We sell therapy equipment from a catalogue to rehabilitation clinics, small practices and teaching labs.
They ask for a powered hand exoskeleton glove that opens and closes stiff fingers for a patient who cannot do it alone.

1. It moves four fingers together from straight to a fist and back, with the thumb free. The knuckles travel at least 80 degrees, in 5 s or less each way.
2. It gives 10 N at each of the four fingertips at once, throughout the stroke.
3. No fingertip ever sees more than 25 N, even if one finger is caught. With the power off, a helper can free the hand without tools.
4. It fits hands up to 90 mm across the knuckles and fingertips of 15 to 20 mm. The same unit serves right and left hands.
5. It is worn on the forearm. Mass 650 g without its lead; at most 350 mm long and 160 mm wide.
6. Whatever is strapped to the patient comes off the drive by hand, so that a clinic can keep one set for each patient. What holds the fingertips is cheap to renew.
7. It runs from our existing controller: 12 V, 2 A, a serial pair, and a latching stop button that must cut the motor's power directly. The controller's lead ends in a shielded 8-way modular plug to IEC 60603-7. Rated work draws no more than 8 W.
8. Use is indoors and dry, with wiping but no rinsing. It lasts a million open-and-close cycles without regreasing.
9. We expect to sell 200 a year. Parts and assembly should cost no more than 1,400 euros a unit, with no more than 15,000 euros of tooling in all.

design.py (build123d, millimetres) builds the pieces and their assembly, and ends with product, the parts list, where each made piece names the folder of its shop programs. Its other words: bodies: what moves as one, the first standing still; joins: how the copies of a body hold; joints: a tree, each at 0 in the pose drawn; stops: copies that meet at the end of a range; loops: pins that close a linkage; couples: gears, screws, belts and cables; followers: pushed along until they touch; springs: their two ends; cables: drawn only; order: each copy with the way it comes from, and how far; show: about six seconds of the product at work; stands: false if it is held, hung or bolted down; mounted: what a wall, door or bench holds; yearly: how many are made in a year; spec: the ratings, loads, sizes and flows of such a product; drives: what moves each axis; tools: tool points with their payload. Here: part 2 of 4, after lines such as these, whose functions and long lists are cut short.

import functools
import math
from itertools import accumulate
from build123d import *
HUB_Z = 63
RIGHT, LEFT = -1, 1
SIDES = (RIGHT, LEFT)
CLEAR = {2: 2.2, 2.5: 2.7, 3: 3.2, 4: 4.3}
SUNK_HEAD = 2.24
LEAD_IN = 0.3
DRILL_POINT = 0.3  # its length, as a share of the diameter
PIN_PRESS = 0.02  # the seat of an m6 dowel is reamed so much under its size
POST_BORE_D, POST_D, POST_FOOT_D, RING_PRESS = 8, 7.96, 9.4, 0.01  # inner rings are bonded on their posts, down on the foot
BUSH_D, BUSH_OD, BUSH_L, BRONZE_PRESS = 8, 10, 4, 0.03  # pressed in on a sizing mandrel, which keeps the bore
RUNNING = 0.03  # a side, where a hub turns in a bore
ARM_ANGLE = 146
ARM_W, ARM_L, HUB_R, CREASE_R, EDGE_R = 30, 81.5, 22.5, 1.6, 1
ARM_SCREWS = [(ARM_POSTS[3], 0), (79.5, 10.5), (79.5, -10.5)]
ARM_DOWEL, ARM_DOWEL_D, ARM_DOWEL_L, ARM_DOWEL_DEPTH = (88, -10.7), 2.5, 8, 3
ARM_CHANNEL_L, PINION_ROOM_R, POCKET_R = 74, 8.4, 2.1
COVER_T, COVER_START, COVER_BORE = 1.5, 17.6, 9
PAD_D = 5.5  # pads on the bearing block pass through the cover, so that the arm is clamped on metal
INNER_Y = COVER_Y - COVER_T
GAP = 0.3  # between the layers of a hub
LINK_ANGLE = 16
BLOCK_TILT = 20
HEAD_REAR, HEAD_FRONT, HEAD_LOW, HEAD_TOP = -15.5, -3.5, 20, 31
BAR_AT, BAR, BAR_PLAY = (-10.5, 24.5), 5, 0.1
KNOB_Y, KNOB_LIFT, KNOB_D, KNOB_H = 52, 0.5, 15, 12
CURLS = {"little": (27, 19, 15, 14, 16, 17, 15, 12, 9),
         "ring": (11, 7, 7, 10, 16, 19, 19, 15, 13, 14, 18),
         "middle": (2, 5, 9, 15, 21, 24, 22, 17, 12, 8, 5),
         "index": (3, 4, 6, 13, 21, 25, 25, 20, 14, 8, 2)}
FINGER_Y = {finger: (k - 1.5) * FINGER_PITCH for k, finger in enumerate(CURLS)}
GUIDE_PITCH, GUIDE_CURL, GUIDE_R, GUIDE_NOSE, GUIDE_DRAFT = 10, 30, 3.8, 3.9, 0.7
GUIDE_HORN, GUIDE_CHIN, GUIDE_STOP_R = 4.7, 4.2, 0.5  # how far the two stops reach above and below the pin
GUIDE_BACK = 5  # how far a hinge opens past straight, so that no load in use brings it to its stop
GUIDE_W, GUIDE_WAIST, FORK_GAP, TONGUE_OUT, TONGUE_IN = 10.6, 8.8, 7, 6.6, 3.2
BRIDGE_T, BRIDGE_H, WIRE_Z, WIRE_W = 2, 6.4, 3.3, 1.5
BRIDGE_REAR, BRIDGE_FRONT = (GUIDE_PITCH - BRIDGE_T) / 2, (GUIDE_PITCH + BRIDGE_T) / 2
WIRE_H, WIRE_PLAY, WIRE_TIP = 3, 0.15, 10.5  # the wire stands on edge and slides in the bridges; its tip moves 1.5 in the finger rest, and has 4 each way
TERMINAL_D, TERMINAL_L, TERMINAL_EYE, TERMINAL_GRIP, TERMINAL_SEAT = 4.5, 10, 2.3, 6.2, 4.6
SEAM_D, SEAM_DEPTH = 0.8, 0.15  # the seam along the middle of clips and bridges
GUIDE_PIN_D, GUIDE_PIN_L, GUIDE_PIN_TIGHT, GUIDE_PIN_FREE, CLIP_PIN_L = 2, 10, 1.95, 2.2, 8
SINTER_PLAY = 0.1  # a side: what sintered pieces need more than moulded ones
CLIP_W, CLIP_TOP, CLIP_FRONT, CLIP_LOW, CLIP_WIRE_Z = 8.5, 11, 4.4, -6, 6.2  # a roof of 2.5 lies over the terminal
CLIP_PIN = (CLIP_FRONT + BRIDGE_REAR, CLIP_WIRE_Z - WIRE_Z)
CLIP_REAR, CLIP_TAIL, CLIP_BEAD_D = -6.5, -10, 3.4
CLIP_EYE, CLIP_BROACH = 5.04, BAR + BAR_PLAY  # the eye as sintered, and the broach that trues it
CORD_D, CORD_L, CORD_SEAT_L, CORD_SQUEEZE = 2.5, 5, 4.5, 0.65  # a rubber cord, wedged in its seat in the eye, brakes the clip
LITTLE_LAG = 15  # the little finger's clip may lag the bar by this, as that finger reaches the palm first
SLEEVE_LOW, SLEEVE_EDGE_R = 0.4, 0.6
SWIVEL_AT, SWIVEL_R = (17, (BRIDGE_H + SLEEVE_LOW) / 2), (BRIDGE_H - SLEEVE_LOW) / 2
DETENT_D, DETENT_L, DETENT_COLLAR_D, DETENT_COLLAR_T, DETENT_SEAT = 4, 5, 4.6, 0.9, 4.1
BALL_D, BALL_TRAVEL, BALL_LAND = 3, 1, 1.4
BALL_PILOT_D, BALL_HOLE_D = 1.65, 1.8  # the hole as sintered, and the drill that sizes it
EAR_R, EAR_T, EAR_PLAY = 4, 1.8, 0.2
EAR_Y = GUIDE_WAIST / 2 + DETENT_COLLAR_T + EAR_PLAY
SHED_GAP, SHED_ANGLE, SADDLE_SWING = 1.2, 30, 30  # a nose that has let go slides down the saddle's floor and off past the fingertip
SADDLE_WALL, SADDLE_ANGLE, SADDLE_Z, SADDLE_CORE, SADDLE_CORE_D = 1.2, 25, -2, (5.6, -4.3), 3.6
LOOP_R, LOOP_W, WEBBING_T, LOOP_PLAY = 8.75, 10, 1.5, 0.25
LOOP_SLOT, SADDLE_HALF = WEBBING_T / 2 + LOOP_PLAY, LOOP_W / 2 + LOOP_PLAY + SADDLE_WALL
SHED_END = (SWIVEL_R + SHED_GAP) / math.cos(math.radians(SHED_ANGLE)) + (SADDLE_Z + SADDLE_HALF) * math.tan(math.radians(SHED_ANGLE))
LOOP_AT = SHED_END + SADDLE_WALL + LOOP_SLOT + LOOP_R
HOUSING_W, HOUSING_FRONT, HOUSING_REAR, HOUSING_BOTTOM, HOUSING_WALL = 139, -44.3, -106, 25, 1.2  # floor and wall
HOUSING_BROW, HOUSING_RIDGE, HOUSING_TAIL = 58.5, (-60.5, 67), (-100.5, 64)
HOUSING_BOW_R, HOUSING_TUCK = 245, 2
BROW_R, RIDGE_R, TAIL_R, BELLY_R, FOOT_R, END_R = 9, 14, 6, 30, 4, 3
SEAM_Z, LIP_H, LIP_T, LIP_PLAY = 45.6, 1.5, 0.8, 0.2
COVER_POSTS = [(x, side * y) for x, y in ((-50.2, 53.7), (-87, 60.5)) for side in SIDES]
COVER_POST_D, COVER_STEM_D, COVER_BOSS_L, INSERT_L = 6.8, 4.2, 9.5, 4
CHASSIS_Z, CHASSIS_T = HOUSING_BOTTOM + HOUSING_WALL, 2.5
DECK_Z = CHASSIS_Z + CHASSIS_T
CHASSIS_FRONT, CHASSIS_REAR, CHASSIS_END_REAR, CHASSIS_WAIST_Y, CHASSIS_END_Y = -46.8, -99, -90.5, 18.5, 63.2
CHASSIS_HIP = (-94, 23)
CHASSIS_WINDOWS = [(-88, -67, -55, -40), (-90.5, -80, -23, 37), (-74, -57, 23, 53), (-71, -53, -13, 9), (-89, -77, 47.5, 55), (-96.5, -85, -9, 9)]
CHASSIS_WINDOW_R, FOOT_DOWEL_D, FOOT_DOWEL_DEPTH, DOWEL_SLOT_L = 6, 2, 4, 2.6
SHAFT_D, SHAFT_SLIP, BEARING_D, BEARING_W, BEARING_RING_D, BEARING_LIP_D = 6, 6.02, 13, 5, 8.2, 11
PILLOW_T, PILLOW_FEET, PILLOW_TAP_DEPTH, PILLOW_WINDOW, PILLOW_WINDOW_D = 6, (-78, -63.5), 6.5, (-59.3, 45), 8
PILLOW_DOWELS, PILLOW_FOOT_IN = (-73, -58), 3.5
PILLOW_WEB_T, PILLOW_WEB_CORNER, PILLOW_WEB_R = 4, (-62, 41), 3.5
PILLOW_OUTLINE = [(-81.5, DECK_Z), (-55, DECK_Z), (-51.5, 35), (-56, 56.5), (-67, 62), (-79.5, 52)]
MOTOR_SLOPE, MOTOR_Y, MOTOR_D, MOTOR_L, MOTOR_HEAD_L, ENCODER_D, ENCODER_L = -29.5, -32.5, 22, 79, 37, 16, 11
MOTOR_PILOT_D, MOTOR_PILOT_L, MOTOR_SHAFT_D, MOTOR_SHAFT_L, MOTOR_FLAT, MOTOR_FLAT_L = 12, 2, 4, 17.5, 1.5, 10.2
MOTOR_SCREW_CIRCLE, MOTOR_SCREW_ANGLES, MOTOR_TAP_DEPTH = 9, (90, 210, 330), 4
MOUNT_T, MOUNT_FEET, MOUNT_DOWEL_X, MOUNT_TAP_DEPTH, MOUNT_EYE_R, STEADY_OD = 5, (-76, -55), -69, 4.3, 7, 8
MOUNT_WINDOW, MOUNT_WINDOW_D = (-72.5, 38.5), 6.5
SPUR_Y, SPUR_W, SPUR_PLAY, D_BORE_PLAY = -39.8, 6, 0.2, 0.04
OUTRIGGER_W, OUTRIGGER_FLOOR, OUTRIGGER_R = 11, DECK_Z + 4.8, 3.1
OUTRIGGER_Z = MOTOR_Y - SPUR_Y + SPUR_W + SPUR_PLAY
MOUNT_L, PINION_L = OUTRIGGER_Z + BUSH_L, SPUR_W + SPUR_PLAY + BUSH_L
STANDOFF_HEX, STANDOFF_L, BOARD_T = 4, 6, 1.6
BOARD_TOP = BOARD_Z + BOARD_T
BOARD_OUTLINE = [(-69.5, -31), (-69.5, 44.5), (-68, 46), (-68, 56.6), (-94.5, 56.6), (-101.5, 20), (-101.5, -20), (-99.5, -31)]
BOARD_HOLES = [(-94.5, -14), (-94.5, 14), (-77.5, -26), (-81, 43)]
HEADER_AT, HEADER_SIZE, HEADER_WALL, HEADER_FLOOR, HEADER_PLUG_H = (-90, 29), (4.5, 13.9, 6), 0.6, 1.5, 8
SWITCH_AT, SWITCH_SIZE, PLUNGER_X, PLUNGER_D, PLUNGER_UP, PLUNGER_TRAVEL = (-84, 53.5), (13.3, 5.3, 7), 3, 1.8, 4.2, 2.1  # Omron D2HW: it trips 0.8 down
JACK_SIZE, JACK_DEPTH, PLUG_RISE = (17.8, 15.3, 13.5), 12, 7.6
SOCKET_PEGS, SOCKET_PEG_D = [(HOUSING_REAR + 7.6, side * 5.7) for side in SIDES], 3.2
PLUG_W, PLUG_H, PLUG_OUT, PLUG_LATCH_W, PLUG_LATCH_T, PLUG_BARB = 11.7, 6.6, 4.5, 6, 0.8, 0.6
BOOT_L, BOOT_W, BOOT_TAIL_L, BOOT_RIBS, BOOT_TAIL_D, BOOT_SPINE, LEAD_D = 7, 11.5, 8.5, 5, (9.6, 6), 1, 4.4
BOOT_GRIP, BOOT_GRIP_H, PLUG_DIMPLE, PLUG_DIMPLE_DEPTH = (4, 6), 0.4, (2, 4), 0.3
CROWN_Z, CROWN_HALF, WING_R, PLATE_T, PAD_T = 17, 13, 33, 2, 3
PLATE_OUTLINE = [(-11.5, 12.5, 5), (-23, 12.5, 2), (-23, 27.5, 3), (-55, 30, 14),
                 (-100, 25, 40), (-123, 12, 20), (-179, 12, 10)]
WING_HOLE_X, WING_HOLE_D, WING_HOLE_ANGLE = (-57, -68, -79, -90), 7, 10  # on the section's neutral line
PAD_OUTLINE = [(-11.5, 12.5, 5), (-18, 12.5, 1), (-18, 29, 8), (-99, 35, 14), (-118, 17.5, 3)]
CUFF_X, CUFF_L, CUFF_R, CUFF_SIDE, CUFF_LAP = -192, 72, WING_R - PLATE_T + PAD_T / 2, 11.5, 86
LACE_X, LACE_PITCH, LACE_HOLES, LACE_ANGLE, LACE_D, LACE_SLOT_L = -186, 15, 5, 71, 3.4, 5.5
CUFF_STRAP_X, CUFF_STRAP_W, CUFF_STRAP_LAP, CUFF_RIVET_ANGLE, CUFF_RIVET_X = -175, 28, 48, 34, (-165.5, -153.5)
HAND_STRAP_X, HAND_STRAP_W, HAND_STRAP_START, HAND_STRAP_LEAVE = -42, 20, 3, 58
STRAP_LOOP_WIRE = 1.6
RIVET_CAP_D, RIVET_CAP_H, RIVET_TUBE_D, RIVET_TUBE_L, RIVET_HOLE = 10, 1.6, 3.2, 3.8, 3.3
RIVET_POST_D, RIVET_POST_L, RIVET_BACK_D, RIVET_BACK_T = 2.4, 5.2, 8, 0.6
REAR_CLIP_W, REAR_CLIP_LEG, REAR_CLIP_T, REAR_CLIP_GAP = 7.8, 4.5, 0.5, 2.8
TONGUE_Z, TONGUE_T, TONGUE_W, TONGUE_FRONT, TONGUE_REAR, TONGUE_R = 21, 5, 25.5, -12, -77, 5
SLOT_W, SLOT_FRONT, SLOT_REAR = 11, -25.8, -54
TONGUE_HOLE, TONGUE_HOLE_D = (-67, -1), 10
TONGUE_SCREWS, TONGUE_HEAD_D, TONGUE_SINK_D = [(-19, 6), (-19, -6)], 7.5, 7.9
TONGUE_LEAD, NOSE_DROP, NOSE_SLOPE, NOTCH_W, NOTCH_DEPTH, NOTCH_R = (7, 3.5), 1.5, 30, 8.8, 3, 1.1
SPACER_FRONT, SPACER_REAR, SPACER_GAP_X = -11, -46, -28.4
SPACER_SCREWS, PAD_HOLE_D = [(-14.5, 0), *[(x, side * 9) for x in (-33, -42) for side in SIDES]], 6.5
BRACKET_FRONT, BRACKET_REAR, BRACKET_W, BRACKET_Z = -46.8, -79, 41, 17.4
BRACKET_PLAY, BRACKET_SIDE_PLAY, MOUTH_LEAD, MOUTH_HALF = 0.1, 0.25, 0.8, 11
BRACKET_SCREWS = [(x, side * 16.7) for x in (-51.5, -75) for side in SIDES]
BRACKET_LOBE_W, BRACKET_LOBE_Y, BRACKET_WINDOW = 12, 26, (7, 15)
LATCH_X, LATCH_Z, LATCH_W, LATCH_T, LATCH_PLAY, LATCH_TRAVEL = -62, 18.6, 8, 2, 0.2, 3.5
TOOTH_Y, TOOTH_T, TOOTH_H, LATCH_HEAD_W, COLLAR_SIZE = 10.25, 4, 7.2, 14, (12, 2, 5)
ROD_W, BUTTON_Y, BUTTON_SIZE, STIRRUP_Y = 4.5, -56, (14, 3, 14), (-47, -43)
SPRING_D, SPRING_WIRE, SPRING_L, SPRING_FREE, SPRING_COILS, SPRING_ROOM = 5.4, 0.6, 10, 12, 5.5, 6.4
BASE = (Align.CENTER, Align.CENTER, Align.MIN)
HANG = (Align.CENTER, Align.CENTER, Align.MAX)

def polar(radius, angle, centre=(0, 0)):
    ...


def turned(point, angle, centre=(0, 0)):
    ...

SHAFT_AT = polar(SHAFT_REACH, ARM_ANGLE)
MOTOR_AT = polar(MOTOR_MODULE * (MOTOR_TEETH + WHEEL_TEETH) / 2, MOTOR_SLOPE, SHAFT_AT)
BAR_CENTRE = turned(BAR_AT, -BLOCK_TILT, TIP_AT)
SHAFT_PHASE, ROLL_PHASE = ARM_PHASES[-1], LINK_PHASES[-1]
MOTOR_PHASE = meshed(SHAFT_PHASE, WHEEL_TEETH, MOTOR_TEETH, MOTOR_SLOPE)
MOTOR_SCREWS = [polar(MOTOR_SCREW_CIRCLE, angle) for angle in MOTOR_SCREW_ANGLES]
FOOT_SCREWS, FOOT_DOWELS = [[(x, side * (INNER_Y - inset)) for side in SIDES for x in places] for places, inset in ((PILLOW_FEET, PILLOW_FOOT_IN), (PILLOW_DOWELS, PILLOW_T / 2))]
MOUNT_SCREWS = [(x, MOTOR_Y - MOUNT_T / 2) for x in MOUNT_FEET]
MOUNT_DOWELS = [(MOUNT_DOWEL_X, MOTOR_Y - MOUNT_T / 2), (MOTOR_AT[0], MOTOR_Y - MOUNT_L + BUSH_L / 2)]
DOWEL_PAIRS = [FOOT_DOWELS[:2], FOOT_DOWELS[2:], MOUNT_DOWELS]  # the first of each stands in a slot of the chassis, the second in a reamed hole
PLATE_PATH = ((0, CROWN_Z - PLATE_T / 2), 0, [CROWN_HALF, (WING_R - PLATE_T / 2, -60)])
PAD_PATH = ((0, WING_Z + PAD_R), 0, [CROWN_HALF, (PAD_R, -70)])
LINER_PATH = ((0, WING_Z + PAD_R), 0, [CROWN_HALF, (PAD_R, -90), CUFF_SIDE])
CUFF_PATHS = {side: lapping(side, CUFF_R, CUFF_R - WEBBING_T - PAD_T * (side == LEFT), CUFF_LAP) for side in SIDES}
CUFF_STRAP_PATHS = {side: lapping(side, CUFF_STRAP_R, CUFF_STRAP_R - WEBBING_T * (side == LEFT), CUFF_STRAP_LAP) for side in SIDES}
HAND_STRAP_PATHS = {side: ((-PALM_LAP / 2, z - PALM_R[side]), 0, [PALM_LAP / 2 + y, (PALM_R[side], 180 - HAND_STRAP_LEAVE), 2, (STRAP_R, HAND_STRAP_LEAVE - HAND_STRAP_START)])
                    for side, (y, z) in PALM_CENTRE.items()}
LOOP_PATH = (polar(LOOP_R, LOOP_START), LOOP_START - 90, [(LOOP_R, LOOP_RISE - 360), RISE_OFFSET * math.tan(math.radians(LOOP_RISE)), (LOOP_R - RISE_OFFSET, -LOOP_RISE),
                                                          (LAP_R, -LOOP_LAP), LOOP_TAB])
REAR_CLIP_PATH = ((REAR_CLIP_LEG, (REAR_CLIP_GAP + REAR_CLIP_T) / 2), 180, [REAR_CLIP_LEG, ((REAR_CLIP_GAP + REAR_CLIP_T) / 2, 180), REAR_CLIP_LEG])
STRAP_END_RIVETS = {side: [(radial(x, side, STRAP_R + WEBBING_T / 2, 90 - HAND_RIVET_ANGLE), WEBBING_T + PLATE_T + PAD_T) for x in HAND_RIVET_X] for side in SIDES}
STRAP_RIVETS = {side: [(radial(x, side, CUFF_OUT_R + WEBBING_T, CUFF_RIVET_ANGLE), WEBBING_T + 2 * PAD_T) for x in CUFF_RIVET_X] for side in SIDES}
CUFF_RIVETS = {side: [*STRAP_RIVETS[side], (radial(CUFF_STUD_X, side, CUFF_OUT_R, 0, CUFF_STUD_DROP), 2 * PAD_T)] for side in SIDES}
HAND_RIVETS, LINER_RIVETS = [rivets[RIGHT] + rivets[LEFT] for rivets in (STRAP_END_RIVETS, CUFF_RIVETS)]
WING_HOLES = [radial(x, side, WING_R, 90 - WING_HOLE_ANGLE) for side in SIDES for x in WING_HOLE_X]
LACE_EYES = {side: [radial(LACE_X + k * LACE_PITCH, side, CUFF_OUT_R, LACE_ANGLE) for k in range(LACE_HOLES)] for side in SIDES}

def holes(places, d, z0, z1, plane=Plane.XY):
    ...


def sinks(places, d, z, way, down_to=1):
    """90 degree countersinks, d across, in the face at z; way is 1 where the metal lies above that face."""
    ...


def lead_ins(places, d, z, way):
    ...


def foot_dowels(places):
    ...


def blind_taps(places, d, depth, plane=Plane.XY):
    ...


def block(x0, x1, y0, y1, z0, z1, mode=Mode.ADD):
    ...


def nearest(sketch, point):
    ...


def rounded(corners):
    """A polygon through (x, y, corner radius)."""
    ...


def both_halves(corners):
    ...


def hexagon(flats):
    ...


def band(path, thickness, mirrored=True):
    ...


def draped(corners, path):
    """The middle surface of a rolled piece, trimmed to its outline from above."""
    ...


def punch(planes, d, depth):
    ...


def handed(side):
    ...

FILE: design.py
# ---------------------------------------------------------------- finger guides

def nose_outline():
    """A guide's tongue about its pin: the horn meets the next bridge when the hinge is just past straight, the chin at full curl."""
    horn, chin = turned((BRIDGE_REAR, GUIDE_HORN), GUIDE_BACK), turned((BRIDGE_REAR, -GUIDE_CHIN), -GUIDE_CURL)
    with BuildSketch() as nose:
        with BuildLine():
            Polyline(polar(GUIDE_NOSE, -GUIDE_CURL), chin, (-BRIDGE_T, -GUIDE_R), (-GUIDE_PITCH / 2, -GUIDE_R), (-GUIDE_PITCH / 2, horn[1]), horn, (GUIDE_NOSE, 0))
            CenterArc((0, 0), GUIDE_NOSE, -GUIDE_CURL, GUIDE_CURL)
        make_face()
        fillet([nearest(nose, horn), nearest(nose, chin)], GUIDE_STOP_R)
    return nose.sketch


def fork_outline():
    """A guide's fork about its pin, with the bridge that carries the spring wire."""
    with BuildSketch() as fork:
        Circle(GUIDE_R)
        Rectangle(BRIDGE_FRONT, 2 * GUIDE_R, align=(Align.MIN, Align.CENTER))
        with Locations((GUIDE_PITCH / 2, 0)):
            Rectangle(BRIDGE_T, BRIDGE_H, align=(Align.CENTER, Align.MIN))
        fillet(fork.vertices().group_by(Axis.Y)[-1], 0.8)
    return fork.sketch


def wire_way(x0, x1, z, play):
    block(x0, x1, -WIRE_W / 2 - play, WIRE_W / 2 + play, z - WIRE_H / 2 - play, z + WIRE_H / 2 + play, Mode.SUBTRACT)


def seam(top, x0, x1):
    holes([(0, top + SEAM_D / 2 - SEAM_DEPTH)], SEAM_D, x0, x1, Plane.YZ)


def guide_plan(length, gap=FORK_GAP):
    rear, front = BRIDGE_REAR, BRIDGE_FRONT
    return rounded(both_halves([(rear, gap / 2, 0), (-GUIDE_R - 1, gap / 2, 0), (-GUIDE_R - 1, GUIDE_W / 2, 0), (rear - 1.5, GUIDE_W / 2, 0), (front, GUIDE_WAIST / 2, 0),
                                (front, TONGUE_OUT / 2, 0), (length, TONGUE_OUT / 2, 0), (length, TONGUE_IN / 2, 0), (front, TONGUE_IN / 2, 0)]))


def guide_body():
    """Moulded along z and parted at its pins, with draft both ways."""
    with BuildPart() as body:
        extrude(guide_plan(GUIDE_PITCH + BRIDGE_FRONT), BRIDGE_H + 1, taper=GUIDE_DRAFT)
        mirror(about=Plane.XY)
        with BuildSketch(Plane.XZ):
            add([fork_outline(), nose_outline().moved(Pos(GUIDE_PITCH, 0))])
        extrude(amount=GUIDE_W, both=True, mode=Mode.INTERSECT)
        seam(BRIDGE_H, 0, GUIDE_PITCH)
    return body.part


def make_guide_link():
    with BuildPart() as link:
        add(guide_body())
        holes([(0, 0)], GUIDE_PIN_TIGHT, -GUIDE_W, GUIDE_W, Plane.XZ)
        holes([(GUIDE_PITCH, 0)], GUIDE_PIN_FREE, -GUIDE_W, GUIDE_W, Plane.XZ)
        wire_way(0, GUIDE_PITCH, WIRE_Z, WIRE_PLAY)
    return link.part


CORD_Z = CORD_SQUEEZE - (BAR + CORD_D) / 2
TERMINAL_PIN = (CLIP_REAR + TERMINAL_EYE, CLIP_WIRE_Z)
WIRE_ROOT = CLIP_REAR + TERMINAL_L - TERMINAL_GRIP


def eye_corners(lag, eye=CLIP_EYE):
    """The room that the square bar sweeps as it turns forward by lag."""
    corner, waist = eye / math.sqrt(2), eye / 2 / math.cos(math.radians(lag / 2))
    quarter = [(waist, -45 - lag / 2), (corner, -lag), (corner, 0)] if lag else [(corner, 0)]
    return [polar(radius, 45 + 90 * k + angle) for k in range(4) for radius, angle in quarter]


def guide_clip(lag):
    """The wire's terminal is bedded in epoxy in a drilled seat over the bar, and pinned; the broached eye takes its moment to the bar."""
    tail_z = CLIP_LOW + CLIP_BEAD_D / 2
    with BuildPart() as clip:
        with BuildSketch(Plane.XZ):
            add(nose_outline().moved(Pos(*CLIP_PIN) * Rot(0, 0, BLOCK_TILT)))
            Polygon((CLIP_FRONT, CLIP_LOW + 1), (CLIP_PIN[0], CLIP_PIN[1] - GUIDE_CHIN), (CLIP_FRONT, CLIP_PIN[1]), align=None)
        extrude(amount=TONGUE_OUT / 2 - SINTER_PLAY, both=True)
        block(0, 2 * CLIP_PIN[0], -TONGUE_IN / 2, TONGUE_IN / 2, CLIP_PIN[1] - GUIDE_PIN_D, CLIP_TOP, Mode.SUBTRACT)
        with BuildSketch(Plane.XZ):
            add(rounded([(CLIP_REAR, CLIP_TOP, 0.6), (CLIP_REAR, tail_z + 1, 0.8), (CLIP_TAIL, tail_z + 1, 0), (CLIP_TAIL, tail_z - 1, 0), (CLIP_REAR, tail_z - 1, 0),
                         (CLIP_REAR + 1, CLIP_LOW, 0), (CLIP_FRONT, CLIP_LOW, 1), (CLIP_FRONT, CLIP_TOP, 1)]))
            with Locations((CLIP_TAIL, tail_z)):
                Circle(CLIP_BEAD_D / 2)
            Polygon(*eye_corners(lag), align=None, mode=Mode.SUBTRACT)
        extrude(amount=CLIP_W / 2, both=True)
        holes([CLIP_PIN], GUIDE_PIN_FREE + SINTER_PLAY, -CLIP_W, CLIP_W, Plane.XZ)
        holes([(0, CLIP_WIRE_Z)], TERMINAL_SEAT, CLIP_REAR, CLIP_REAR + TERMINAL_L, Plane.YZ)
        with Locations(Plane.YZ.offset(CLIP_REAR + TERMINAL_L)), Locations((0, CLIP_WIRE_Z)):
            Cone(TERMINAL_SEAT / 2, 0, DRILL_POINT * TERMINAL_SEAT, align=BASE, mode=Mode.SUBTRACT)
        holes([TERMINAL_PIN], GUIDE_PIN_TIGHT, -CLIP_W, CLIP_W, Plane.XZ)
        wire_way(0, CLIP_PIN[0], CLIP_WIRE_Z, WIRE_PLAY + SINTER_PLAY)
        with Locations((0, 0, CORD_Z - CORD_D / 2)):
            Box(CORD_D + CORD_SQUEEZE, CORD_SEAT_L, CORD_D, align=BASE, mode=Mode.SUBTRACT)
        seam(CLIP_TOP, CLIP_REAR, CLIP_FRONT)
        seam(tail_z + CLIP_BEAD_D / 2, CLIP_TAIL - CLIP_BEAD_D, CLIP_REAR - 1)
        holes([(CLIP_REAR - SEAM_D / 2 + SEAM_DEPTH, 0)], SEAM_D, tail_z + 1, CLIP_TOP)
    return clip.part


def make_guide_clip():
    return guide_clip(0)


def make_little_guide_clip():
    return guide_clip(LITTLE_LAG)


def make_finger_rest():
    """The last link of a guide: the wire's tip slides in its sleeve, and its round nose holds the saddle's two detents."""
    with BuildPart() as rest:
        with BuildSketch(Plane.XZ), Locations(SWIVEL_AT):
            Rectangle(SWIVEL_AT[0] - GUIDE_PITCH / 2, 2 * SWIVEL_R, align=(Align.MAX, Align.CENTER))
            Circle(SWIVEL_R)
        extrude(amount=GUIDE_WAIST / 2, both=True)
        fillet([e for e in rest.edges() if abs(e.center().Y) > GUIDE_WAIST / 2 - 0.01 and e.center().X > BRIDGE_FRONT], SLEEVE_EDGE_R)
        fork = extrude(Plane.XZ * fork_outline(), GUIDE_W, both=True, mode=Mode.PRIVATE)
        add(fork & extrude(guide_plan(GUIDE_PITCH, FORK_GAP + 2 * SINTER_PLAY), BRIDGE_H + 1, both=True, mode=Mode.PRIVATE))
        holes([(0, 0)], GUIDE_PIN_TIGHT, -GUIDE_W, GUIDE_W, Plane.XZ)
        holes([SWIVEL_AT], DETENT_SEAT, -GUIDE_W, GUIDE_W, Plane.XZ)
        wire_way(0, SWIVEL_AT[0], WIRE_Z, WIRE_PLAY + SINTER_PLAY)
    return rest.part


def make_finger_saddle():
    """It lies on the nail, and the loop runs through it. Its ears flare, so that the guide clicks back in."""
    foot = LOOP_AT - LOOP_R
    with BuildPart() as saddle:
        with BuildSketch(Plane.XZ):
            with BuildLine():
                CenterArc((0, 0), EAR_R, 80, 200)
                Line((foot, SADDLE_Z - SADDLE_HALF), (foot, SADDLE_Z + SADDLE_HALF))
                Line((SHED_END, SADDLE_Z - SADDLE_HALF), (SHED_END, SADDLE_Z + SADDLE_HALF))
            make_hull()
        extrude(amount=EAR_Y + EAR_T, both=True)
        fillet(saddle.edges().filter_by(Axis.Z).group_by(Axis.X)[-1], EAR_T)
        with Locations(Rot(0, SHED_ANGLE, 0)):
            block(-LOOP_AT, SWIVEL_R + SHED_GAP, -EAR_Y, EAR_Y, -LOOP_AT, LOOP_AT, Mode.SUBTRACT)
        flare = [(-BALL_HOLE_D / 2 - BALL_LAND, EAR_Y, 0), (-EAR_R, EAR_Y + BALL_TRAVEL - EAR_PLAY, 0)]
        extrude(rounded(both_halves(flare)), LOOP_W, both=True, mode=Mode.SUBTRACT)
        seat = (polar(LOOP_R, 180 - SADDLE_ANGLE, (LOOP_AT, 0)), 270 - SADDLE_ANGLE, [(LOOP_R, 2 * SADDLE_ANGLE)])
        extrude(Plane.XY.offset(SADDLE_Z) * band(seat, 2 * (LOOP_SLOT + SADDLE_WALL), False), SADDLE_HALF, both=True)
        with BuildSketch(Plane.XY.offset(SADDLE_Z)), Locations((LOOP_AT, 0)):
            Circle(LOOP_R + LOOP_SLOT)
            Circle(LOOP_R - LOOP_SLOT, mode=Mode.SUBTRACT)
        extrude(amount=LOOP_W / 2 + LOOP_PLAY, both=True, mode=Mode.SUBTRACT)
        holes([(0, 0)], BALL_PILOT_D, -GUIDE_W, GUIDE_W, Plane.XZ)
        holes([SADDLE_CORE], SADDLE_CORE_D, -GUIDE_W, GUIDE_W, Plane.XZ)
    return saddle.part


def guide_chain(finger):
    """The rear pin of each link of a guide, seen from its clip; the last is the finger rest's."""
    first = Location((CLIP_PIN[0], 0, CLIP_PIN[1]), (0, CURLS[finger][0] - BLOCK_TILT, 0))
    return list(accumulate(CURLS[finger][1:], lambda at, curl: at * Location((GUIDE_PITCH, 0, 0), (0, curl, 0)), initial=first))


def wire_runs(finger):
    """The straight runs of a guide's spring wire: in the clip, through each bridge, and on into the rest's sleeve."""
    runs = [[(place * Pos(x, 0, WIRE_Z)).position for x in (BRIDGE_REAR, BRIDGE_FRONT)] for place in guide_chain(finger)]
    runs[-1][1] = (guide_chain(finger)[-1] * Pos(WIRE_TIP, 0, WIRE_Z)).position
    return [[Vector(x, 0, CLIP_WIRE_Z) for x in (WIRE_ROOT, CLIP_FRONT)], *runs]


def make_guide_wire(finger):
    """Unloaded, it has this curl. It comes with its terminal, and is threaded through the clip from behind."""
    with BuildLine() as path:
        runs = [Line(*run) for run in wire_runs(finger)]
        for a, b in zip(runs, runs[1:]):
            Spline(a @ 1, b @ 0, tangents=(a % 1, b % 0))
    with BuildPart() as wire:
        with BuildSketch(Plane(runs[0] @ 0, x_dir=(0, 1, 0), z_dir=runs[0] % 0)):
            Rectangle(WIRE_W, WIRE_H)
        sweep(path=path.wire())
    return wire.part


def make_wire_terminal():
    with BuildPart() as terminal:
        with BuildSketch(Plane.YZ.offset(CLIP_REAR)), Locations((0, CLIP_WIRE_Z)):
            Circle(TERMINAL_D / 2)
        extrude(amount=TERMINAL_L)
        chamfer(terminal.edges().filter_by(GeomType.CIRCLE), LEAD_IN)
        wire_way(WIRE_ROOT, CLIP_FRONT, CLIP_WIRE_Z, 0)
        holes([TERMINAL_PIN], GUIDE_PIN_D + 0.05, -CLIP_W, CLIP_W, Plane.XZ)
    return terminal.part


def make_finger_loop():
    """10 mm back-to-back hook-and-loop tape, threaded through the saddle and renewed for each wearer; its tab has no hooks.

    It closes on fingertips of 13 to 22 mm. On the largest it still laps by 15 mm, which holds 26 N.
    """
    with BuildPart() as loop:
        extrude(Plane.YZ * band(LOOP_PATH, WEBBING_T, False), LOOP_W, dir=(1, 0, 0))
    return loop.part


# ---------------------------------------------------------------- housing

@functools.cache
def housing_form(wall=0):
    """The outside of the housing, or the room that lies wall inside it."""
    centre, far = HOUSING_REAR + HOUSING_BOW_R, HOUSING_REAR - 10
    fall = (HOUSING_RIDGE[1] - HOUSING_TAIL[1]) / (HOUSING_RIDGE[0] - HOUSING_TAIL[0])
    lean = (HOUSING_TAIL[0] - HOUSING_REAR) / (HOUSING_TAIL[1] - SEAM_Z)
    with BuildPart() as form:
        with BuildSketch(Plane.XZ):
            add(rounded([(far, HOUSING_BOTTOM, 0), (HOUSING_FRONT, HOUSING_BOTTOM, FOOT_R), (HOUSING_FRONT, HOUSING_BROW, BROW_R), (*HOUSING_RIDGE, RIDGE_R),
                         (far, HOUSING_RIDGE[1] - fall * (HOUSING_RIDGE[0] - far), 0)]))
            if wall:
                offset(amount=-wall)
        extrude(amount=HOUSING_W / 2 - wall, both=True)
        with BuildSketch(Plane.XZ), Locations((centre, 0)):
            add(rounded([(0, 0, 0), (HOUSING_BOW_R - wall - 2 * HOUSING_TUCK, 0, 0), (HOUSING_BOW_R - wall, SEAM_Z, BELLY_R), (HOUSING_BOW_R - wall - lean * SEAM_Z, 2 * SEAM_Z, 0), (0, 2 * SEAM_Z, 0)]))
        revolve(axis=Axis((centre, 0, 0), (0, 0, 1)), mode=Mode.INTERSECT)
        for level, radius in ((-1, TAIL_R), (0, FOOT_R)):
            rear = [e for e in form.edges() if abs(e.center().Y) < 1 and e.center().X < HOUSING_TAIL[0] + 2 * HOUSING_WALL]
            fillet(ShapeList(rear).sort_by(Axis.Z)[level], radius - wall)
        fillet(form.faces().sort_by(Axis.Y)[0].edges() + form.faces().sort_by(Axis.Y)[-1].edges(), END_R - wall)
    return form.part


def housing_openings():
    """Both arms lie in the housing's ends, and the socket in its rear wall."""
    with BuildSketch() as arm:
        SlotCenterPoint(polar(ARM_L / 2, ARM_ANGLE), polar(ARM_L, ARM_ANGLE), ARM_W + 2 * GAP)
    for side in SIDES:
        extrude(Plane.XZ.offset(-side * (INNER_Y - GAP)) * arm.sketch, ARM_W, dir=(0, side, 0), mode=Mode.SUBTRACT)
    block(HOUSING_REAR - 1, HOUSING_REAR + JACK_DEPTH, -JACK_SIZE[1] / 2 - GAP, JACK_SIZE[1] / 2 + GAP, BOARD_TOP - GAP, BOARD_TOP + JACK_SIZE[2] + GAP, Mode.SUBTRACT)


def slab(z0, z1):
    with BuildPart() as layer:
        block(2 * HOUSING_REAR, 0, -HOUSING_W, HOUSING_W, z0, z1)
    return layer.part


def make_top_cover():
    with BuildPart() as cover:
        add(housing_form())
        add(housing_form(HOUSING_WALL), mode=Mode.SUBTRACT)
        add(slab(0, SEAM_Z), mode=Mode.SUBTRACT)
        add(housing_form(LIP_T) & slab(0, SEAM_Z + LIP_H + LIP_PLAY), mode=Mode.SUBTRACT)
        with Locations(*[(*at, DECK_Z) for at in COVER_POSTS]):
            Cylinder(COVER_POST_D / 2, COVER_BOSS_L, align=BASE)
            stems = Cylinder(COVER_STEM_D / 2, HOUSING_RIDGE[1], align=BASE, mode=Mode.PRIVATE)
        add(stems & housing_form(LIP_T))
        holes(COVER_POSTS, 3.5, DECK_Z, DECK_Z + INSERT_L)  # for M2.5 heat-set inserts
        holes(COVER_POSTS, CLEAR[2.5], DECK_Z, DECK_Z + 2 * INSERT_L)
        housing_openings()
    return cover.part


def make_lower_housing():
    """Clamped between the cover's screws and the chassis; a stirrup carries the latch's rod"""
    with BuildPart() as tray:
        add(housing_form() & slab(0, SEAM_Z))
        add(housing_form(HOUSING_WALL), mode=Mode.SUBTRACT)
        add((housing_form(LIP_T + LIP_PLAY) - housing_form(2 * LIP_T + LIP_PLAY)) & slab(SEAM_Z - LIP_H, SEAM_Z + LIP_H))
        holes(COVER_POSTS, CLEAR[2.5] + 0.2, 0, CHASSIS_Z + 1)
        block(BRACKET_REAR - GAP, HOUSING_FRONT - HOUSING_WALL, -BRACKET_W / 2 - GAP, BRACKET_W / 2 + GAP, 0, CHASSIS_Z + FOOT_R, Mode.SUBTRACT)
        block(BRACKET_REAR, 0, -TONGUE_W / 2 - 0.5, TONGUE_W / 2 + 0.5, 0, CHASSIS_Z + GAP, Mode.SUBTRACT)
        rod, stirrup = ROD_W / 2 + GAP, ROD_W / 2 + GAP + HOUSING_WALL
        block(LATCH_X - stirrup, LATCH_X + stirrup, *STIRRUP_Y, LATCH_Z - GAP - HOUSING_WALL, CHASSIS_Z)
        for half, y0, y1 in ((BRACKET_LOBE_W / 2 + 2, -BRACKET_W / 2 - LATCH_TRAVEL - COLLAR_SIZE[1] - GAP, BRACKET_LOBE_Y + GAP), (rod, BUTTON_Y, 0),
                             (BUTTON_SIZE[0] / 2 + GAP, BUTTON_Y - GAP, BUTTON_Y + BUTTON_SIZE[1] + GAP)):
            block(LATCH_X - half, LATCH_X + half, y0, y1, LATCH_Z - GAP, CHASSIS_Z + GAP, Mode.SUBTRACT)
        housing_openings()
    return tray.part


# ---------------------------------------------------------------- chassis

def chassis_outline():
    with BuildSketch() as plate:
        add(rounded(both_halves([(CHASSIS_FRONT - 0.7, 58, 2), (PILLOW_OUTLINE[1][0], CHASSIS_END_Y, 2), (CHASSIS_END_REAR, CHASSIS_END_Y + 0.8, 3), (*CHASSIS_HIP, 6), (CHASSIS_REAR, CHASSIS_WAIST_Y, 4)])))
        for x0, x1, y0, y1 in CHASSIS_WINDOWS:
            with Locations(((x0 + x1) / 2, (y0 + y1) / 2)):
                RectangleRounded(x1 - x0, y1 - y0, min(CHASSIS_WINDOW_R, 0.45 * min(x1 - x0, y1 - y0)), mode=Mode.SUBTRACT)
    return plate.sketch


def dowel_slots():
    """Each points at the hole of its pair."""
    with BuildSketch() as slots:
        for slot, hole in DOWEL_PAIRS:
            with Locations(slot):
                SlotOverall(DOWEL_SLOT_L, FOOT_DOWEL_D + PIN_PRESS, rotation=math.degrees(math.atan2(hole[1] - slot[1], hole[0] - slot[0])))
    return slots.sketch


def make_chassis():
    """Three holes and three slots for the dowels line up the three bearings of the cross shaft.

    The drive's whole torque passes from the motor mount to the bracket, so the plate has no window between them.
    """
    with BuildPart() as chassis:
        extrude(chassis_outline(), CHASSIS_T)
        holes(FOOT_SCREWS + MOUNT_SCREWS + BOARD_HOLES + BRACKET_SCREWS + COVER_POSTS, CLEAR[2.5], 0, CHASSIS_T)
        holes([hole for _, hole in DOWEL_PAIRS], FOOT_DOWEL_D + PIN_PRESS, 0, CHASSIS_T)
        extrude(dowel_slots(), CHASSIS_T, mode=Mode.SUBTRACT)
        sinks(FOOT_SCREWS + MOUNT_SCREWS + BOARD_HOLES, 2.5 * SUNK_HEAD, 0, 1)
        sinks(BRACKET_SCREWS, 2.5 * SUNK_HEAD, CHASSIS_T, -1)
    return chassis.part


PILLOW_SCREWS = [turned(at, ARM_ANGLE) for at in ARM_SCREWS]
PILLOW_DOWEL = turned(ARM_DOWEL, ARM_ANGLE)


def pillow_outline():
    return rounded([(x, z, 1 if z == DECK_Z else 3) for x, z in PILLOW_OUTLINE])


def pillow_web():
    """Where the block is thinner: above its foot, and before the ring round the bearing."""
    with BuildSketch() as web, Locations(PILLOW_WEB_CORNER):
        RectangleRounded(HUB_R, HUB_R, PILLOW_WEB_R, align=(Align.MIN, Align.MIN))
    return web.sketch


def bearing_block(side):
    """It carries one arm and one bearing of the cross shaft; z = 0 is the face toward the arm's cover."""
    with BuildPart() as pillow:
        extrude(pillow_outline(), PILLOW_T)
        extrude(Plane.XY.offset(PILLOW_WEB_T) * pillow_web(), PILLOW_T, mode=Mode.SUBTRACT)
        with Locations(*PILLOW_SCREWS):
            Cylinder(PAD_D / 2, COVER_T, align=HANG)
        holes([SHAFT_AT], BEARING_D, 0, BEARING_W)
        lead_ins([SHAFT_AT], BEARING_D, 0, 1)
        holes([SHAFT_AT], BEARING_LIP_D, 0, PILLOW_T)
        holes([PILLOW_WINDOW], PILLOW_WINDOW_D, 0, PILLOW_T)
        holes(PILLOW_SCREWS, 3, -COVER_T, PILLOW_T)
        holes([PILLOW_DOWEL], ARM_DOWEL_D - PIN_PRESS, 0, PILLOW_T)
        blind_taps([(PILLOW_FOOT_IN, x) for x in PILLOW_FEET], 2.5, PILLOW_TAP_DEPTH, Plane.ZX.offset(DECK_Z))
        foot_dowels([(PILLOW_T / 2, x) for x in PILLOW_DOWELS])
        handed(side)
    return pillow.part


def make_bearing_block_right():
    return bearing_block(RIGHT)


def make_bearing_block_left():
    return bearing_block(LEFT)


def mount_outline():
    with BuildSketch() as outline:
        with BuildLine():
            CenterArc(MOTOR_AT, MOTOR_D / 2, -40, 170)
            CenterArc(SHAFT_AT, MOUNT_EYE_R, 40, 170)
            Line((MOUNT_FEET[0] - 3, DECK_Z), (MOTOR_AT[0] + OUTRIGGER_W / 2, DECK_Z))
        make_hull()
    return outline.sketch


def outrigger_outline():
    with BuildSketch() as outline, Locations(MOTOR_AT):
        Circle(MOUNT_EYE_R)
        Rectangle(OUTRIGGER_W, MOTOR_AT[1] - DECK_Z, align=(Align.CENTER, Align.MAX))
        fillet([v for v in outline.vertices() if DECK_Z + 1 < v.Y < MOTOR_AT[1] - 1], OUTRIGGER_R)
    return outline.sketch

def make_motor_mount():
    """The motor's pilot, the outrigger's seat and the shaft's steady are reamed together, which sets the mesh."""
    with BuildPart() as mount:
        extrude(outrigger_outline(), MOUNT_L)
        block(SHAFT_AT[0], 0, OUTRIGGER_FLOOR, HUB_Z, MOUNT_T, OUTRIGGER_Z, Mode.SUBTRACT)
        extrude(mount_outline(), MOUNT_T)
        holes([MOTOR_AT], BUSH_OD, OUTRIGGER_Z, MOUNT_L)
        lead_ins([MOTOR_AT], BUSH_OD, MOUNT_L, -1)
        holes([MOTOR_AT], MOTOR_PILOT_D, 0, MOUNT_T)
        lead_ins([MOTOR_AT], MOTOR_PILOT_D, 0, 1)
        holes([SHAFT_AT], STEADY_OD, 0, MOUNT_T)
        lead_ins([SHAFT_AT], STEADY_OD, 0, 1)
        holes([turned(at, 0, MOTOR_AT) for at in MOTOR_SCREWS], CLEAR[2], 0, MOUNT_T)
        holes([MOUNT_WINDOW], MOUNT_WINDOW_D, 0, MOUNT_T)
        blind_taps([(MOUNT_T / 2, x) for x in MOUNT_FEET], 2.5, MOUNT_TAP_DEPTH, Plane.ZX.offset(DECK_Z))
        foot_dowels([(MOTOR_Y - y, x) for x, y in MOUNT_DOWELS])
    return mount.part


def make_board():
    with BuildPart() as board:
        extrude(rounded([(*at, 0) for at in BOARD_OUTLINE]), BOARD_T, dir=(0, 0, 1))
        holes(BOARD_HOLES, CLEAR[2.5], 0, BOARD_T)
        holes(SOCKET_PEGS, SOCKET_PEG_D, 0, BOARD_T)
    return board.part


# ---------------------------------------------------------------- tongue and latch

def bracket_outline():
    with BuildSketch() as outline:
        with Locations(((BRACKET_FRONT + BRACKET_REAR) / 2, 0)):
            RectangleRounded(BRACKET_FRONT - BRACKET_REAR, BRACKET_W, 3)
        with Locations((LATCH_X, BRACKET_LOBE_Y / 2)):
            RectangleRounded(BRACKET_LOBE_W, BRACKET_LOBE_Y, 2)
        fillet([nearest(outline, (LATCH_X + way * BRACKET_LOBE_W / 2, BRACKET_W / 2)) for way in (-1, 1)], CREASE_R)
    return outline.sketch


def bracket_channel():
    half = TONGUE_W / 2 + BRACKET_SIDE_PLAY
    return rounded(both_halves([(BRACKET_FRONT + 6, half + 0.6, 0), (BRACKET_FRONT, half + 0.6, 0), (BRACKET_FRONT - 1, half, 0), (TONGUE_REAR, half, POCKET_R)]))


def latch_way():
    """The latch's groove, the room of its head, and the spring's."""
    with BuildSketch() as way:
        with Locations((LATCH_X, TOOTH_Y)):
            Rectangle(LATCH_W + 2 * LATCH_PLAY, BRACKET_W - 4, align=(Align.CENTER, Align.MAX))
            RectangleRounded(LATCH_HEAD_W + 2 * LATCH_PLAY, TOOTH_T + LATCH_TRAVEL + 0.5, CREASE_R, align=(Align.CENTER, Align.MIN))
            RectangleRounded(SPRING_ROOM, TOOTH_T + SPRING_L, CREASE_R, align=(Align.CENTER, Align.MIN))
    return way.sketch


BRACKET_WINDOWS = [(LATCH_X + way * (LATCH_W / 2 + 2 + BRACKET_WINDOW[0] / 2), 0) for way in (-1, 1)]


def bracket_windows():
    with BuildSketch() as windows, Locations(*BRACKET_WINDOWS):
        RectangleRounded(*BRACKET_WINDOW, POCKET_R)
    return windows.sketch


def make_tongue_bracket():
    """Under the chassis"""
    with BuildPart() as bracket:
        extrude(Plane.XY.offset(BRACKET_Z) * bracket_outline(), CHASSIS_Z - BRACKET_Z)
        extrude(Plane.XY.offset(TONGUE_Z - BRACKET_PLAY) * bracket_channel(), 2 * TONGUE_T, dir=(0, 0, 1), mode=Mode.SUBTRACT)
        extrude(Plane.XY.offset(LATCH_Z - LATCH_PLAY) * latch_way(), 3 * TONGUE_T, mode=Mode.SUBTRACT)
        extrude(bracket_windows(), CHASSIS_Z, mode=Mode.SUBTRACT)
        with BuildSketch(Plane((BRACKET_FRONT, 0, TONGUE_Z - BRACKET_PLAY))):
            SlotCenterToCenter(2 * MOUTH_HALF, 2 * MOUTH_LEAD, rotation=90)
        extrude(amount=0.01 - MOUTH_LEAD, taper=45, mode=Mode.SUBTRACT)
        holes(BRACKET_SCREWS, 2.5, BRACKET_Z, CHASSIS_Z)
    return bracket.part


def make_latch():
    """Its button hangs in free air under the housing's right end; 8 N on it take the tooth out of the tongue's notch"""
    collar = -BRACKET_W / 2 - LATCH_TRAVEL
    with BuildPart() as latch:
        block(-LATCH_W / 2, LATCH_W / 2, collar, TOOTH_Y, 0, LATCH_T)
        block(-LATCH_W / 2, LATCH_W / 2, TOOTH_Y, TOOTH_Y + TOOTH_T, 0, TOOTH_H)
        with BuildSketch(), Locations((0, TOOTH_Y + TOOTH_T / 2)):
            RectangleRounded(LATCH_HEAD_W, TOOTH_T, CREASE_R)
        extrude(amount=LATCH_T)
        block(-COLLAR_SIZE[0] / 2, COLLAR_SIZE[0] / 2, collar - COLLAR_SIZE[1], collar, 0, COLLAR_SIZE[2])
        block(-ROD_W / 2, ROD_W / 2, BUTTON_Y + BUTTON_SIZE[1], collar, 0, TOOTH_H)
        with BuildSketch(Plane.XZ.offset(-BUTTON_Y)), Locations((0, HOUSING_BOTTOM - GAP - LATCH_Z)):
            RectangleRounded(BUTTON_SIZE[0], BUTTON_SIZE[2], 4, align=(Align.CENTER, Align.MAX))
        extrude(amount=-BUTTON_SIZE[1])
        with Locations(Plane.ZX.offset(TOOTH_Y + TOOTH_T)), Locations((TOOTH_H / 2, 0)):
            Cylinder(SPRING_D / 2 - SPRING_WIRE - LATCH_PLAY, LATCH_TRAVEL, align=BASE)
    return latch.part


def sleeve(outside, bore, length, align=BASE):
    with BuildPart() as tube:
        Cylinder(outside / 2, length, align=align)
        holes([(0, 0)], bore, -length, length)
    return tube.part


def make_latch_spring():
    return sleeve(SPRING_D, SPRING_D - 2 * SPRING_WIRE, SPRING_L)


def tongue_outline():
    half = TONGUE_W / 2
    with BuildSketch() as outline:
        add(rounded(both_halves([(TONGUE_FRONT, half, TONGUE_R), (TONGUE_REAR + TONGUE_LEAD[0], half, 3), (TONGUE_REAR, half - TONGUE_LEAD[1], 1)])))
        with Locations(((SLOT_FRONT + SLOT_REAR) / 2, 0)):
            SlotOverall(SLOT_FRONT - SLOT_REAR, SLOT_W, mode=Mode.SUBTRACT)
        with Locations((LATCH_X, half)):
            RectangleRounded(NOTCH_W, 2 * NOTCH_DEPTH, NOTCH_R, mode=Mode.SUBTRACT)
    return outline.sketch


def make_tongue():
    """It carries the fingers' whole moment: its slot ends before the notch, and its nose leads in on all four sides."""
    with BuildPart() as tongue:
        extrude(tongue_outline(), TONGUE_T)
        with BuildSketch(Plane.XZ), Locations((TONGUE_REAR, 0)):
            for face, way in ((0, 1), (TONGUE_T, -1)):
                Polygon(*[(0, face), (NOSE_DROP / math.tan(math.radians(NOSE_SLOPE)), face), (0, face + way * NOSE_DROP)][::way], align=None)
        extrude(amount=TONGUE_W, both=True, mode=Mode.SUBTRACT)
        holes([TONGUE_HOLE], TONGUE_HOLE_D, 0, TONGUE_T)
        holes(TONGUE_SCREWS, CLEAR[4], 0, TONGUE_T)
        sinks(TONGUE_SCREWS, TONGUE_SINK_D, TONGUE_T, -1)
    return tongue.part


def spacer_outline():
    """Its legs reach back under the tongue's rails"""
    return rounded(both_halves([(SPACER_FRONT, TONGUE_W / 2, TONGUE_R + 1), (SPACER_REAR, TONGUE_W / 2, 2), (SPACER_REAR, SLOT_W / 2, 2), (SPACER_GAP_X, SLOT_W / 2, 1)]))


def make_tongue_spacer():
    with BuildPart() as spacer:
        extrude(spacer_outline(), TONGUE_Z - CROWN_Z, dir=(0, 0, 1))
        holes(TONGUE_SCREWS, 4, 0, TONGUE_Z - CROWN_Z)
        holes(SPACER_SCREWS, 3, 0, TONGUE_Z - CROWN_Z)
    return spacer.part


# ---------------------------------------------------------------- splint

def make_dorsal_plate():
    """At the hand it lies on the back only, so that wide knuckles fit; the hand straps are riveted to it there.

    Its wings run back to the cuff and stiffen it over the wrist, where the fingers' rated moment stresses it to 115 MPa.
    """
    with BuildPart() as plate:
        thicken(draped(PLATE_OUTLINE, PLATE_PATH), PLATE_T / 2, both=True)
        mirror(about=Plane.XZ)
        holes(SPACER_SCREWS, CLEAR[3], 0, CROWN_Z)
        holes(TONGUE_SCREWS, CLEAR[4], 0, CROWN_Z)
        punch(WING_HOLES, WING_HOLE_D, PAD_T)
        punch([plane for plane, _ in HAND_RIVETS], RIVET_HOLE, 3 * PAD_T)
    return plate.part


def make_hand_pad():
    with BuildPart() as pad:
        thicken(draped(PAD_OUTLINE, PAD_PATH), PAD_T / 2, both=True)
        mirror(about=Plane.XZ)
        holes(SPACER_SCREWS, PAD_HOLE_D, 0, CROWN_Z)
        punch([plane for plane, _ in HAND_RIVETS], RIVET_HOLE, 3 * PAD_T)
    return pad.part


def wrap(path, thickness, x, width, rivets, eyes=(), mirrored=False):
    with BuildPart() as cloth:
        extrude(Plane.YZ.offset(x) * band(path, thickness, mirrored), width, dir=(1, 0, 0))
        punch([plane for plane, _ in rivets], RIVET_HOLE, 3 * PAD_T)
        for eye in eyes:
            with BuildSketch(eye):
                SlotOverall(LACE_SLOT_L, LACE_D)
            extrude(amount=2 * PAD_T, both=True, mode=Mode.SUBTRACT)
    return cloth.part


def make_forearm_liner():
    return wrap(LINER_PATH, PAD_T, CUFF_X, CUFF_L, LINER_RIVETS, mirrored=True)


def cuff(side):
    """The two halves open under the forearm, and slide over each other down to a girth of 160; the lace holds the plate's tail between them."""
    return wrap(CUFF_PATHS[side], PAD_T, CUFF_X, CUFF_L, CUFF_RIVETS[side], LACE_EYES[side])


def make_cuff_right():
    return cuff(RIGHT)


def make_cuff_left():
    return cuff(LEFT)


def cuff_strap(side):
    """Hook-and-loop webbing, which draws the cuff tight; the right end laps over the left and holds on the cuff's loop facing too."""
    return wrap(CUFF_STRAP_PATHS[side], WEBBING_T, CUFF_STRAP_X, CUFF_STRAP_W, STRAP_RIVETS[side])


def make_cuff_strap_right():
    return cuff_strap(RIGHT)


def make_cuff_strap_left():
    return cuff_strap(LEFT)


def hand_strap(side):
    """Hook-and-loop webbing; the two ends lap under the palm. Both are modelled on the left, and the right one is turned round."""
    return wrap(HAND_STRAP_PATHS[side], WEBBING_T, HAND_STRAP_X, HAND_STRAP_W, STRAP_END_RIVETS[LEFT])


def make_hand_strap_right():
    return hand_strap(RIGHT)


def make_hand_strap_left():
    return hand_strap(LEFT)


def make_rear_clip():
    """Its jaws pinch the liner's rear edge."""
    with BuildPart() as clip:
        extrude(Plane.YZ * band(REAR_CLIP_PATH, REAR_CLIP_T, False), REAR_CLIP_W, dir=(1, 0, 0))
    return clip.part


# ---------------------------------------------------------------- bought parts

def make_screw(kind, d, length):
    """The face that bears lies at z = 0; a countersunk head's top does."""
    head, high = {"sunk": (SUNK_HEAD * d, 0), "cross": (TONGUE_HEAD_D, 0), "button": (1.9 * d, 0.55 * d), "cap": (1.9 * d, d)}[kind]
    with BuildPart() as screw:
        Cylinder(d / 2, length, align=HANG)
        if high:
            Cylinder(head / 2, high, align=BASE)
            fillet(screw.edges().sort_by(Axis.Z)[-1], 0.2 if kind == "cap" else 0.75 * high)
        else:
            Cone(d / 2, head / 2, (head - d) / 2, align=HANG)
        if kind == "cross":
            with BuildSketch(Plane.XY.offset(high)):
                Rectangle(d, d / 4.5)
                Rectangle(d / 4.5, d)
            extrude(amount=-0.35 * d, mode=Mode.SUBTRACT)
        else:
            extrude(Plane.XY.offset(high) * hexagon(0.62 * d), -0.35 * d, mode=Mode.SUBTRACT)
    return screw.part


def make_pin(d, length, align=BASE):
    with BuildPart() as pin:
        Cylinder(d / 2, length, align=align)
        chamfer(pin.edges().filter_by(GeomType.CIRCLE), d / 10)
    return pin.part


def bearing_rings(outside, ring, width, bore=POST_BORE_D):
    return sleeve(outside, ring + 0.5, width), sleeve(ring, bore, width)


def make_standoff():
    with BuildPart() as standoff:
        extrude(hexagon(STANDOFF_HEX), STANDOFF_L)
        holes([(0, 0)], 2.5, 0, STANDOFF_L)
    return standoff.part


def make_detent():
    """A ball plunger's case; its collar stands on z = 0."""
    with BuildPart() as case:
        Cylinder(DETENT_D / 2, DETENT_L - DETENT_COLLAR_T, align=HANG)
        chamfer(case.edges().sort_by(Axis.Z)[0], LEAD_IN)
        Cylinder(DETENT_COLLAR_D / 2, DETENT_COLLAR_T, align=BASE)
        holes([(0, 0)], BALL_D + RUNNING, DETENT_COLLAR_T - BALL_D - BALL_TRAVEL, DETENT_COLLAR_T)
    return case.part


def make_detent_ball():
    with BuildPart() as ball:
        Sphere(BALL_D / 2)
    return ball.part


def make_gearmotor():
    """Planetary head, brushed motor and encoder; its face lies at z = 0."""
    with BuildPart() as motor:
        Cylinder(MOTOR_D / 2, MOTOR_HEAD_L, align=HANG)
        Cylinder(MOTOR_D / 2 - 0.2, MOTOR_L - ENCODER_L, align=HANG)
        Cylinder(ENCODER_D / 2, MOTOR_L, align=HANG)
        Cylinder(MOTOR_PILOT_D / 2 - 0.01, MOTOR_PILOT_L, align=BASE)
        holes([(0, 0)], MOTOR_SHAFT_D + 0.04, -2 * MOTOR_SHAFT_D, MOTOR_PILOT_L)
        holes(MOTOR_SCREWS, 2, -MOTOR_TAP_DEPTH, 0)
    return motor.part


def make_gearmotor_shaft():
    with BuildPart() as shaft:
        with Locations((0, 0, MOTOR_SHAFT_L)):
            Cylinder(MOTOR_SHAFT_D / 2, MOTOR_SHAFT_L + 2 * MOTOR_SHAFT_D - 0.1, align=HANG)
        block(MOTOR_FLAT, MOTOR_SHAFT_D, -MOTOR_SHAFT_D, MOTOR_SHAFT_D, MOTOR_SHAFT_L - MOTOR_FLAT_L, MOTOR_SHAFT_L, Mode.SUBTRACT)
    return shaft.part


def make_socket():
    """Its mouth lies at x = 0 and looks to -x; a lip under the mouth holds the plug's latch."""
    floor = PLUG_RISE - PLUG_H / 2
    with BuildPart() as socket:
        block(0, JACK_SIZE[0], -JACK_SIZE[1] / 2, JACK_SIZE[1] / 2, 0, JACK_SIZE[2])
        block(0, JACK_DEPTH, -PLUG_W / 2 - 0.05, PLUG_W / 2 + 0.05, floor - 0.05, floor + PLUG_H + 0.05, Mode.SUBTRACT)
        block(2, JACK_DEPTH, -PLUG_LATCH_W / 2 - 0.1, PLUG_LATCH_W / 2 + 0.1, 1, floor, Mode.SUBTRACT)
        block(0, 2, -PLUG_LATCH_W / 2 - 0.1, PLUG_LATCH_W / 2 + 0.1, 1.1 + PLUG_BARB, floor, Mode.SUBTRACT)
    return socket.part


def make_lead_plug():
    floor, latch = PLUG_RISE - PLUG_H / 2, 1.15 + PLUG_BARB
    with BuildPart() as plug:
        block(-PLUG_OUT, JACK_DEPTH, -PLUG_W / 2, PLUG_W / 2, floor, floor + PLUG_H)
        with BuildSketch(Plane.XZ):
            Polygon((-PLUG_OUT, latch), (2.05, latch), (2.05, latch - PLUG_BARB), (JACK_DEPTH, floor - PLUG_LATCH_T), (JACK_DEPTH, floor), (JACK_DEPTH - 2, floor),
                    (2.05, latch + PLUG_LATCH_T), (-PLUG_OUT, latch + PLUG_LATCH_T), align=None)
        extrude(amount=PLUG_LATCH_W / 2, both=True)
        with BuildSketch(Plane.XY.offset(floor + PLUG_H)), Locations((-PLUG_OUT / 2, 0)):
            RectangleRounded(*PLUG_DIMPLE, 0.6)
        extrude(amount=-PLUG_DIMPLE_DEPTH, mode=Mode.SUBTRACT)
    return plug.part


def make_lead_boot():
    """Along z, from the plug's back."""
    step = BOOT_TAIL_L / BOOT_RIBS
    with BuildPart() as boot:
        for z, w, h in ((0, BOOT_W, BOOT_W - 2), (BOOT_L, BOOT_TAIL_D[0], BOOT_TAIL_D[0] - 1)):
            with BuildSketch(Plane.XY.offset(z)):
                RectangleRounded(h, w, 2.5)
        loft()
        with BuildSketch(Plane.YZ), Locations((0, BOOT_L / 2)):
            RectangleRounded(*BOOT_GRIP, 1, rotation=90)
        extrude(amount=BOOT_W / 2 - 1 + BOOT_GRIP_H)
        with Locations((0, 0, BOOT_L)):
            Cylinder(LEAD_D / 2 + 0.4, BOOT_TAIL_L, align=BASE)
        for k in range(BOOT_RIBS):
            with Locations((0, 0, BOOT_L + (k + 1) * step)):
                Cylinder((BOOT_TAIL_D[0] + (BOOT_TAIL_D[1] - BOOT_TAIL_D[0]) * (k + 0.5) / BOOT_RIBS) / 2, step / 2, align=HANG)
        with BuildSketch(Plane.XZ):
            Polygon(*[(way * BOOT_TAIL_D[k] / 2 - way * 0.5, BOOT_L + k * BOOT_TAIL_L) for way, k in ((-1, 0), (1, 0), (1, 1), (-1, 1))], align=None)
        extrude(amount=BOOT_SPINE / 2, both=True)
    return boot.part


def make_motor_header():
    with BuildPart() as header:
        Box(*HEADER_SIZE, align=BASE)
        add(make_motor_plug(0).moved(Pos(0, 0, HEADER_FLOOR)), mode=Mode.SUBTRACT)
    return header.part


def make_motor_plug(grip=0.04):
    """Six ways at 2 mm; a rib keys it, and the header's walls grip it."""
    deep, wide = (size - 2 * HEADER_WALL + grip for size in HEADER_SIZE[:2])
    with BuildPart() as plug:
        Box(deep, wide, HEADER_PLUG_H - HEADER_FLOOR, align=BASE)
        block(0, HEADER_SIZE[0] / 2, -2, 2, 0, HEADER_PLUG_H - HEADER_FLOOR)
    return plug.part


def make_zero_switch():
    with BuildPart() as switch:
        Box(*SWITCH_SIZE, align=BASE)
        holes([(PLUNGER_X, 0)], PLUNGER_D + 0.1, 1, SWITCH_SIZE[2])
    return switch.part


def make_strap_loop():
    with BuildSketch() as eye:
        SlotCenterToCenter(HAND_STRAP_W, WEBBING_T + STRAP_LOOP_WIRE)
    path = eye.sketch.wire()
    with BuildPart() as loop:
        with BuildSketch(Plane(path @ 0, z_dir=path % 0)):
            Circle(STRAP_LOOP_WIRE / 2)
        sweep(path=path)
    return loop.part


def make_rivet_cap():
    with BuildPart() as cap:
        with BuildSketch(Plane.XZ):
            with BuildLine():
                Polyline((0, RIVET_CAP_H), (0, 0.8), (RIVET_POST_D / 2, 0.8), (RIVET_POST_D / 2, -RIVET_TUBE_L), (RIVET_TUBE_D / 2, -RIVET_TUBE_L), (RIVET_TUBE_D / 2, 0), (RIVET_CAP_D / 2, 0), (RIVET_CAP_D / 2, 0.4))
                TangentArc((0, RIVET_CAP_H), (RIVET_CAP_D / 2, 0.4), tangent=(1, 0))
            make_face()
        revolve(axis=Axis.Z)
    return cap.part


def make_rivet_post():
    with BuildPart() as post:
        Cylinder(RIVET_BACK_D / 2, RIVET_BACK_T, align=HANG)
        Cylinder(RIVET_POST_D / 2, RIVET_POST_L, align=BASE)
    return post.part


# ---------------------------------------------------------------- places

HUB = Location((0, 0, HUB_Z))
FLIP = Location((0, 0, 0), (180, 0, 0))


def inward(side, y, at=(0, 0), turn=0):
    """A place on one side, y from the middle, whose z points to the middle and whose x rises by turn."""
    x, z = polar(1, turn)
    return Location(Plane((at[0], side * y, HUB_Z + at[1]), x_dir=(x, 0, z), z_dir=(0, -side, 0)))


def outward(side, y, at=(0, 0), turn=0):
    return inward(side, y, at, turn) * FLIP


def on_arm(at):
    return turned(at, ARM_ANGLE)


def on_link(at):
    return turned(at, LINK_ANGLE)


def on_bar(y, lift=0):
    return Location((BAR_CENTRE[0], y, HUB_Z + BAR_CENTRE[1]), (0, BLOCK_TILT, 0)) * Pos(0, 0, lift)


GUIDES = {finger: [on_bar(y) * place for place in guide_chain(finger)] for finger, y in FINGER_Y.items()}
SWIVELS = [places[-1] * Pos(SWIVEL_AT[0], 0, SWIVEL_AT[1]) for places in GUIDES.values()]
DETENTS = [swivel * Rot(-90 * side, 0, 0) for swivel in SWIVELS for side in SIDES]
ACROSS = Location((0, GUIDE_PIN_L / 2, 0), (90, 0, 0))
KNOB_SEAT = HEAD_TOP - BAR_AT[1] + KNOB_LIFT
MOTOR_SHAFT_PLACE = outward(RIGHT, -MOTOR_Y, MOTOR_AT, MOTOR_PHASE)
WHEEL_PLACE = outward(RIGHT, -SPUR_Y, SHAFT_AT, SHAFT_PHASE)
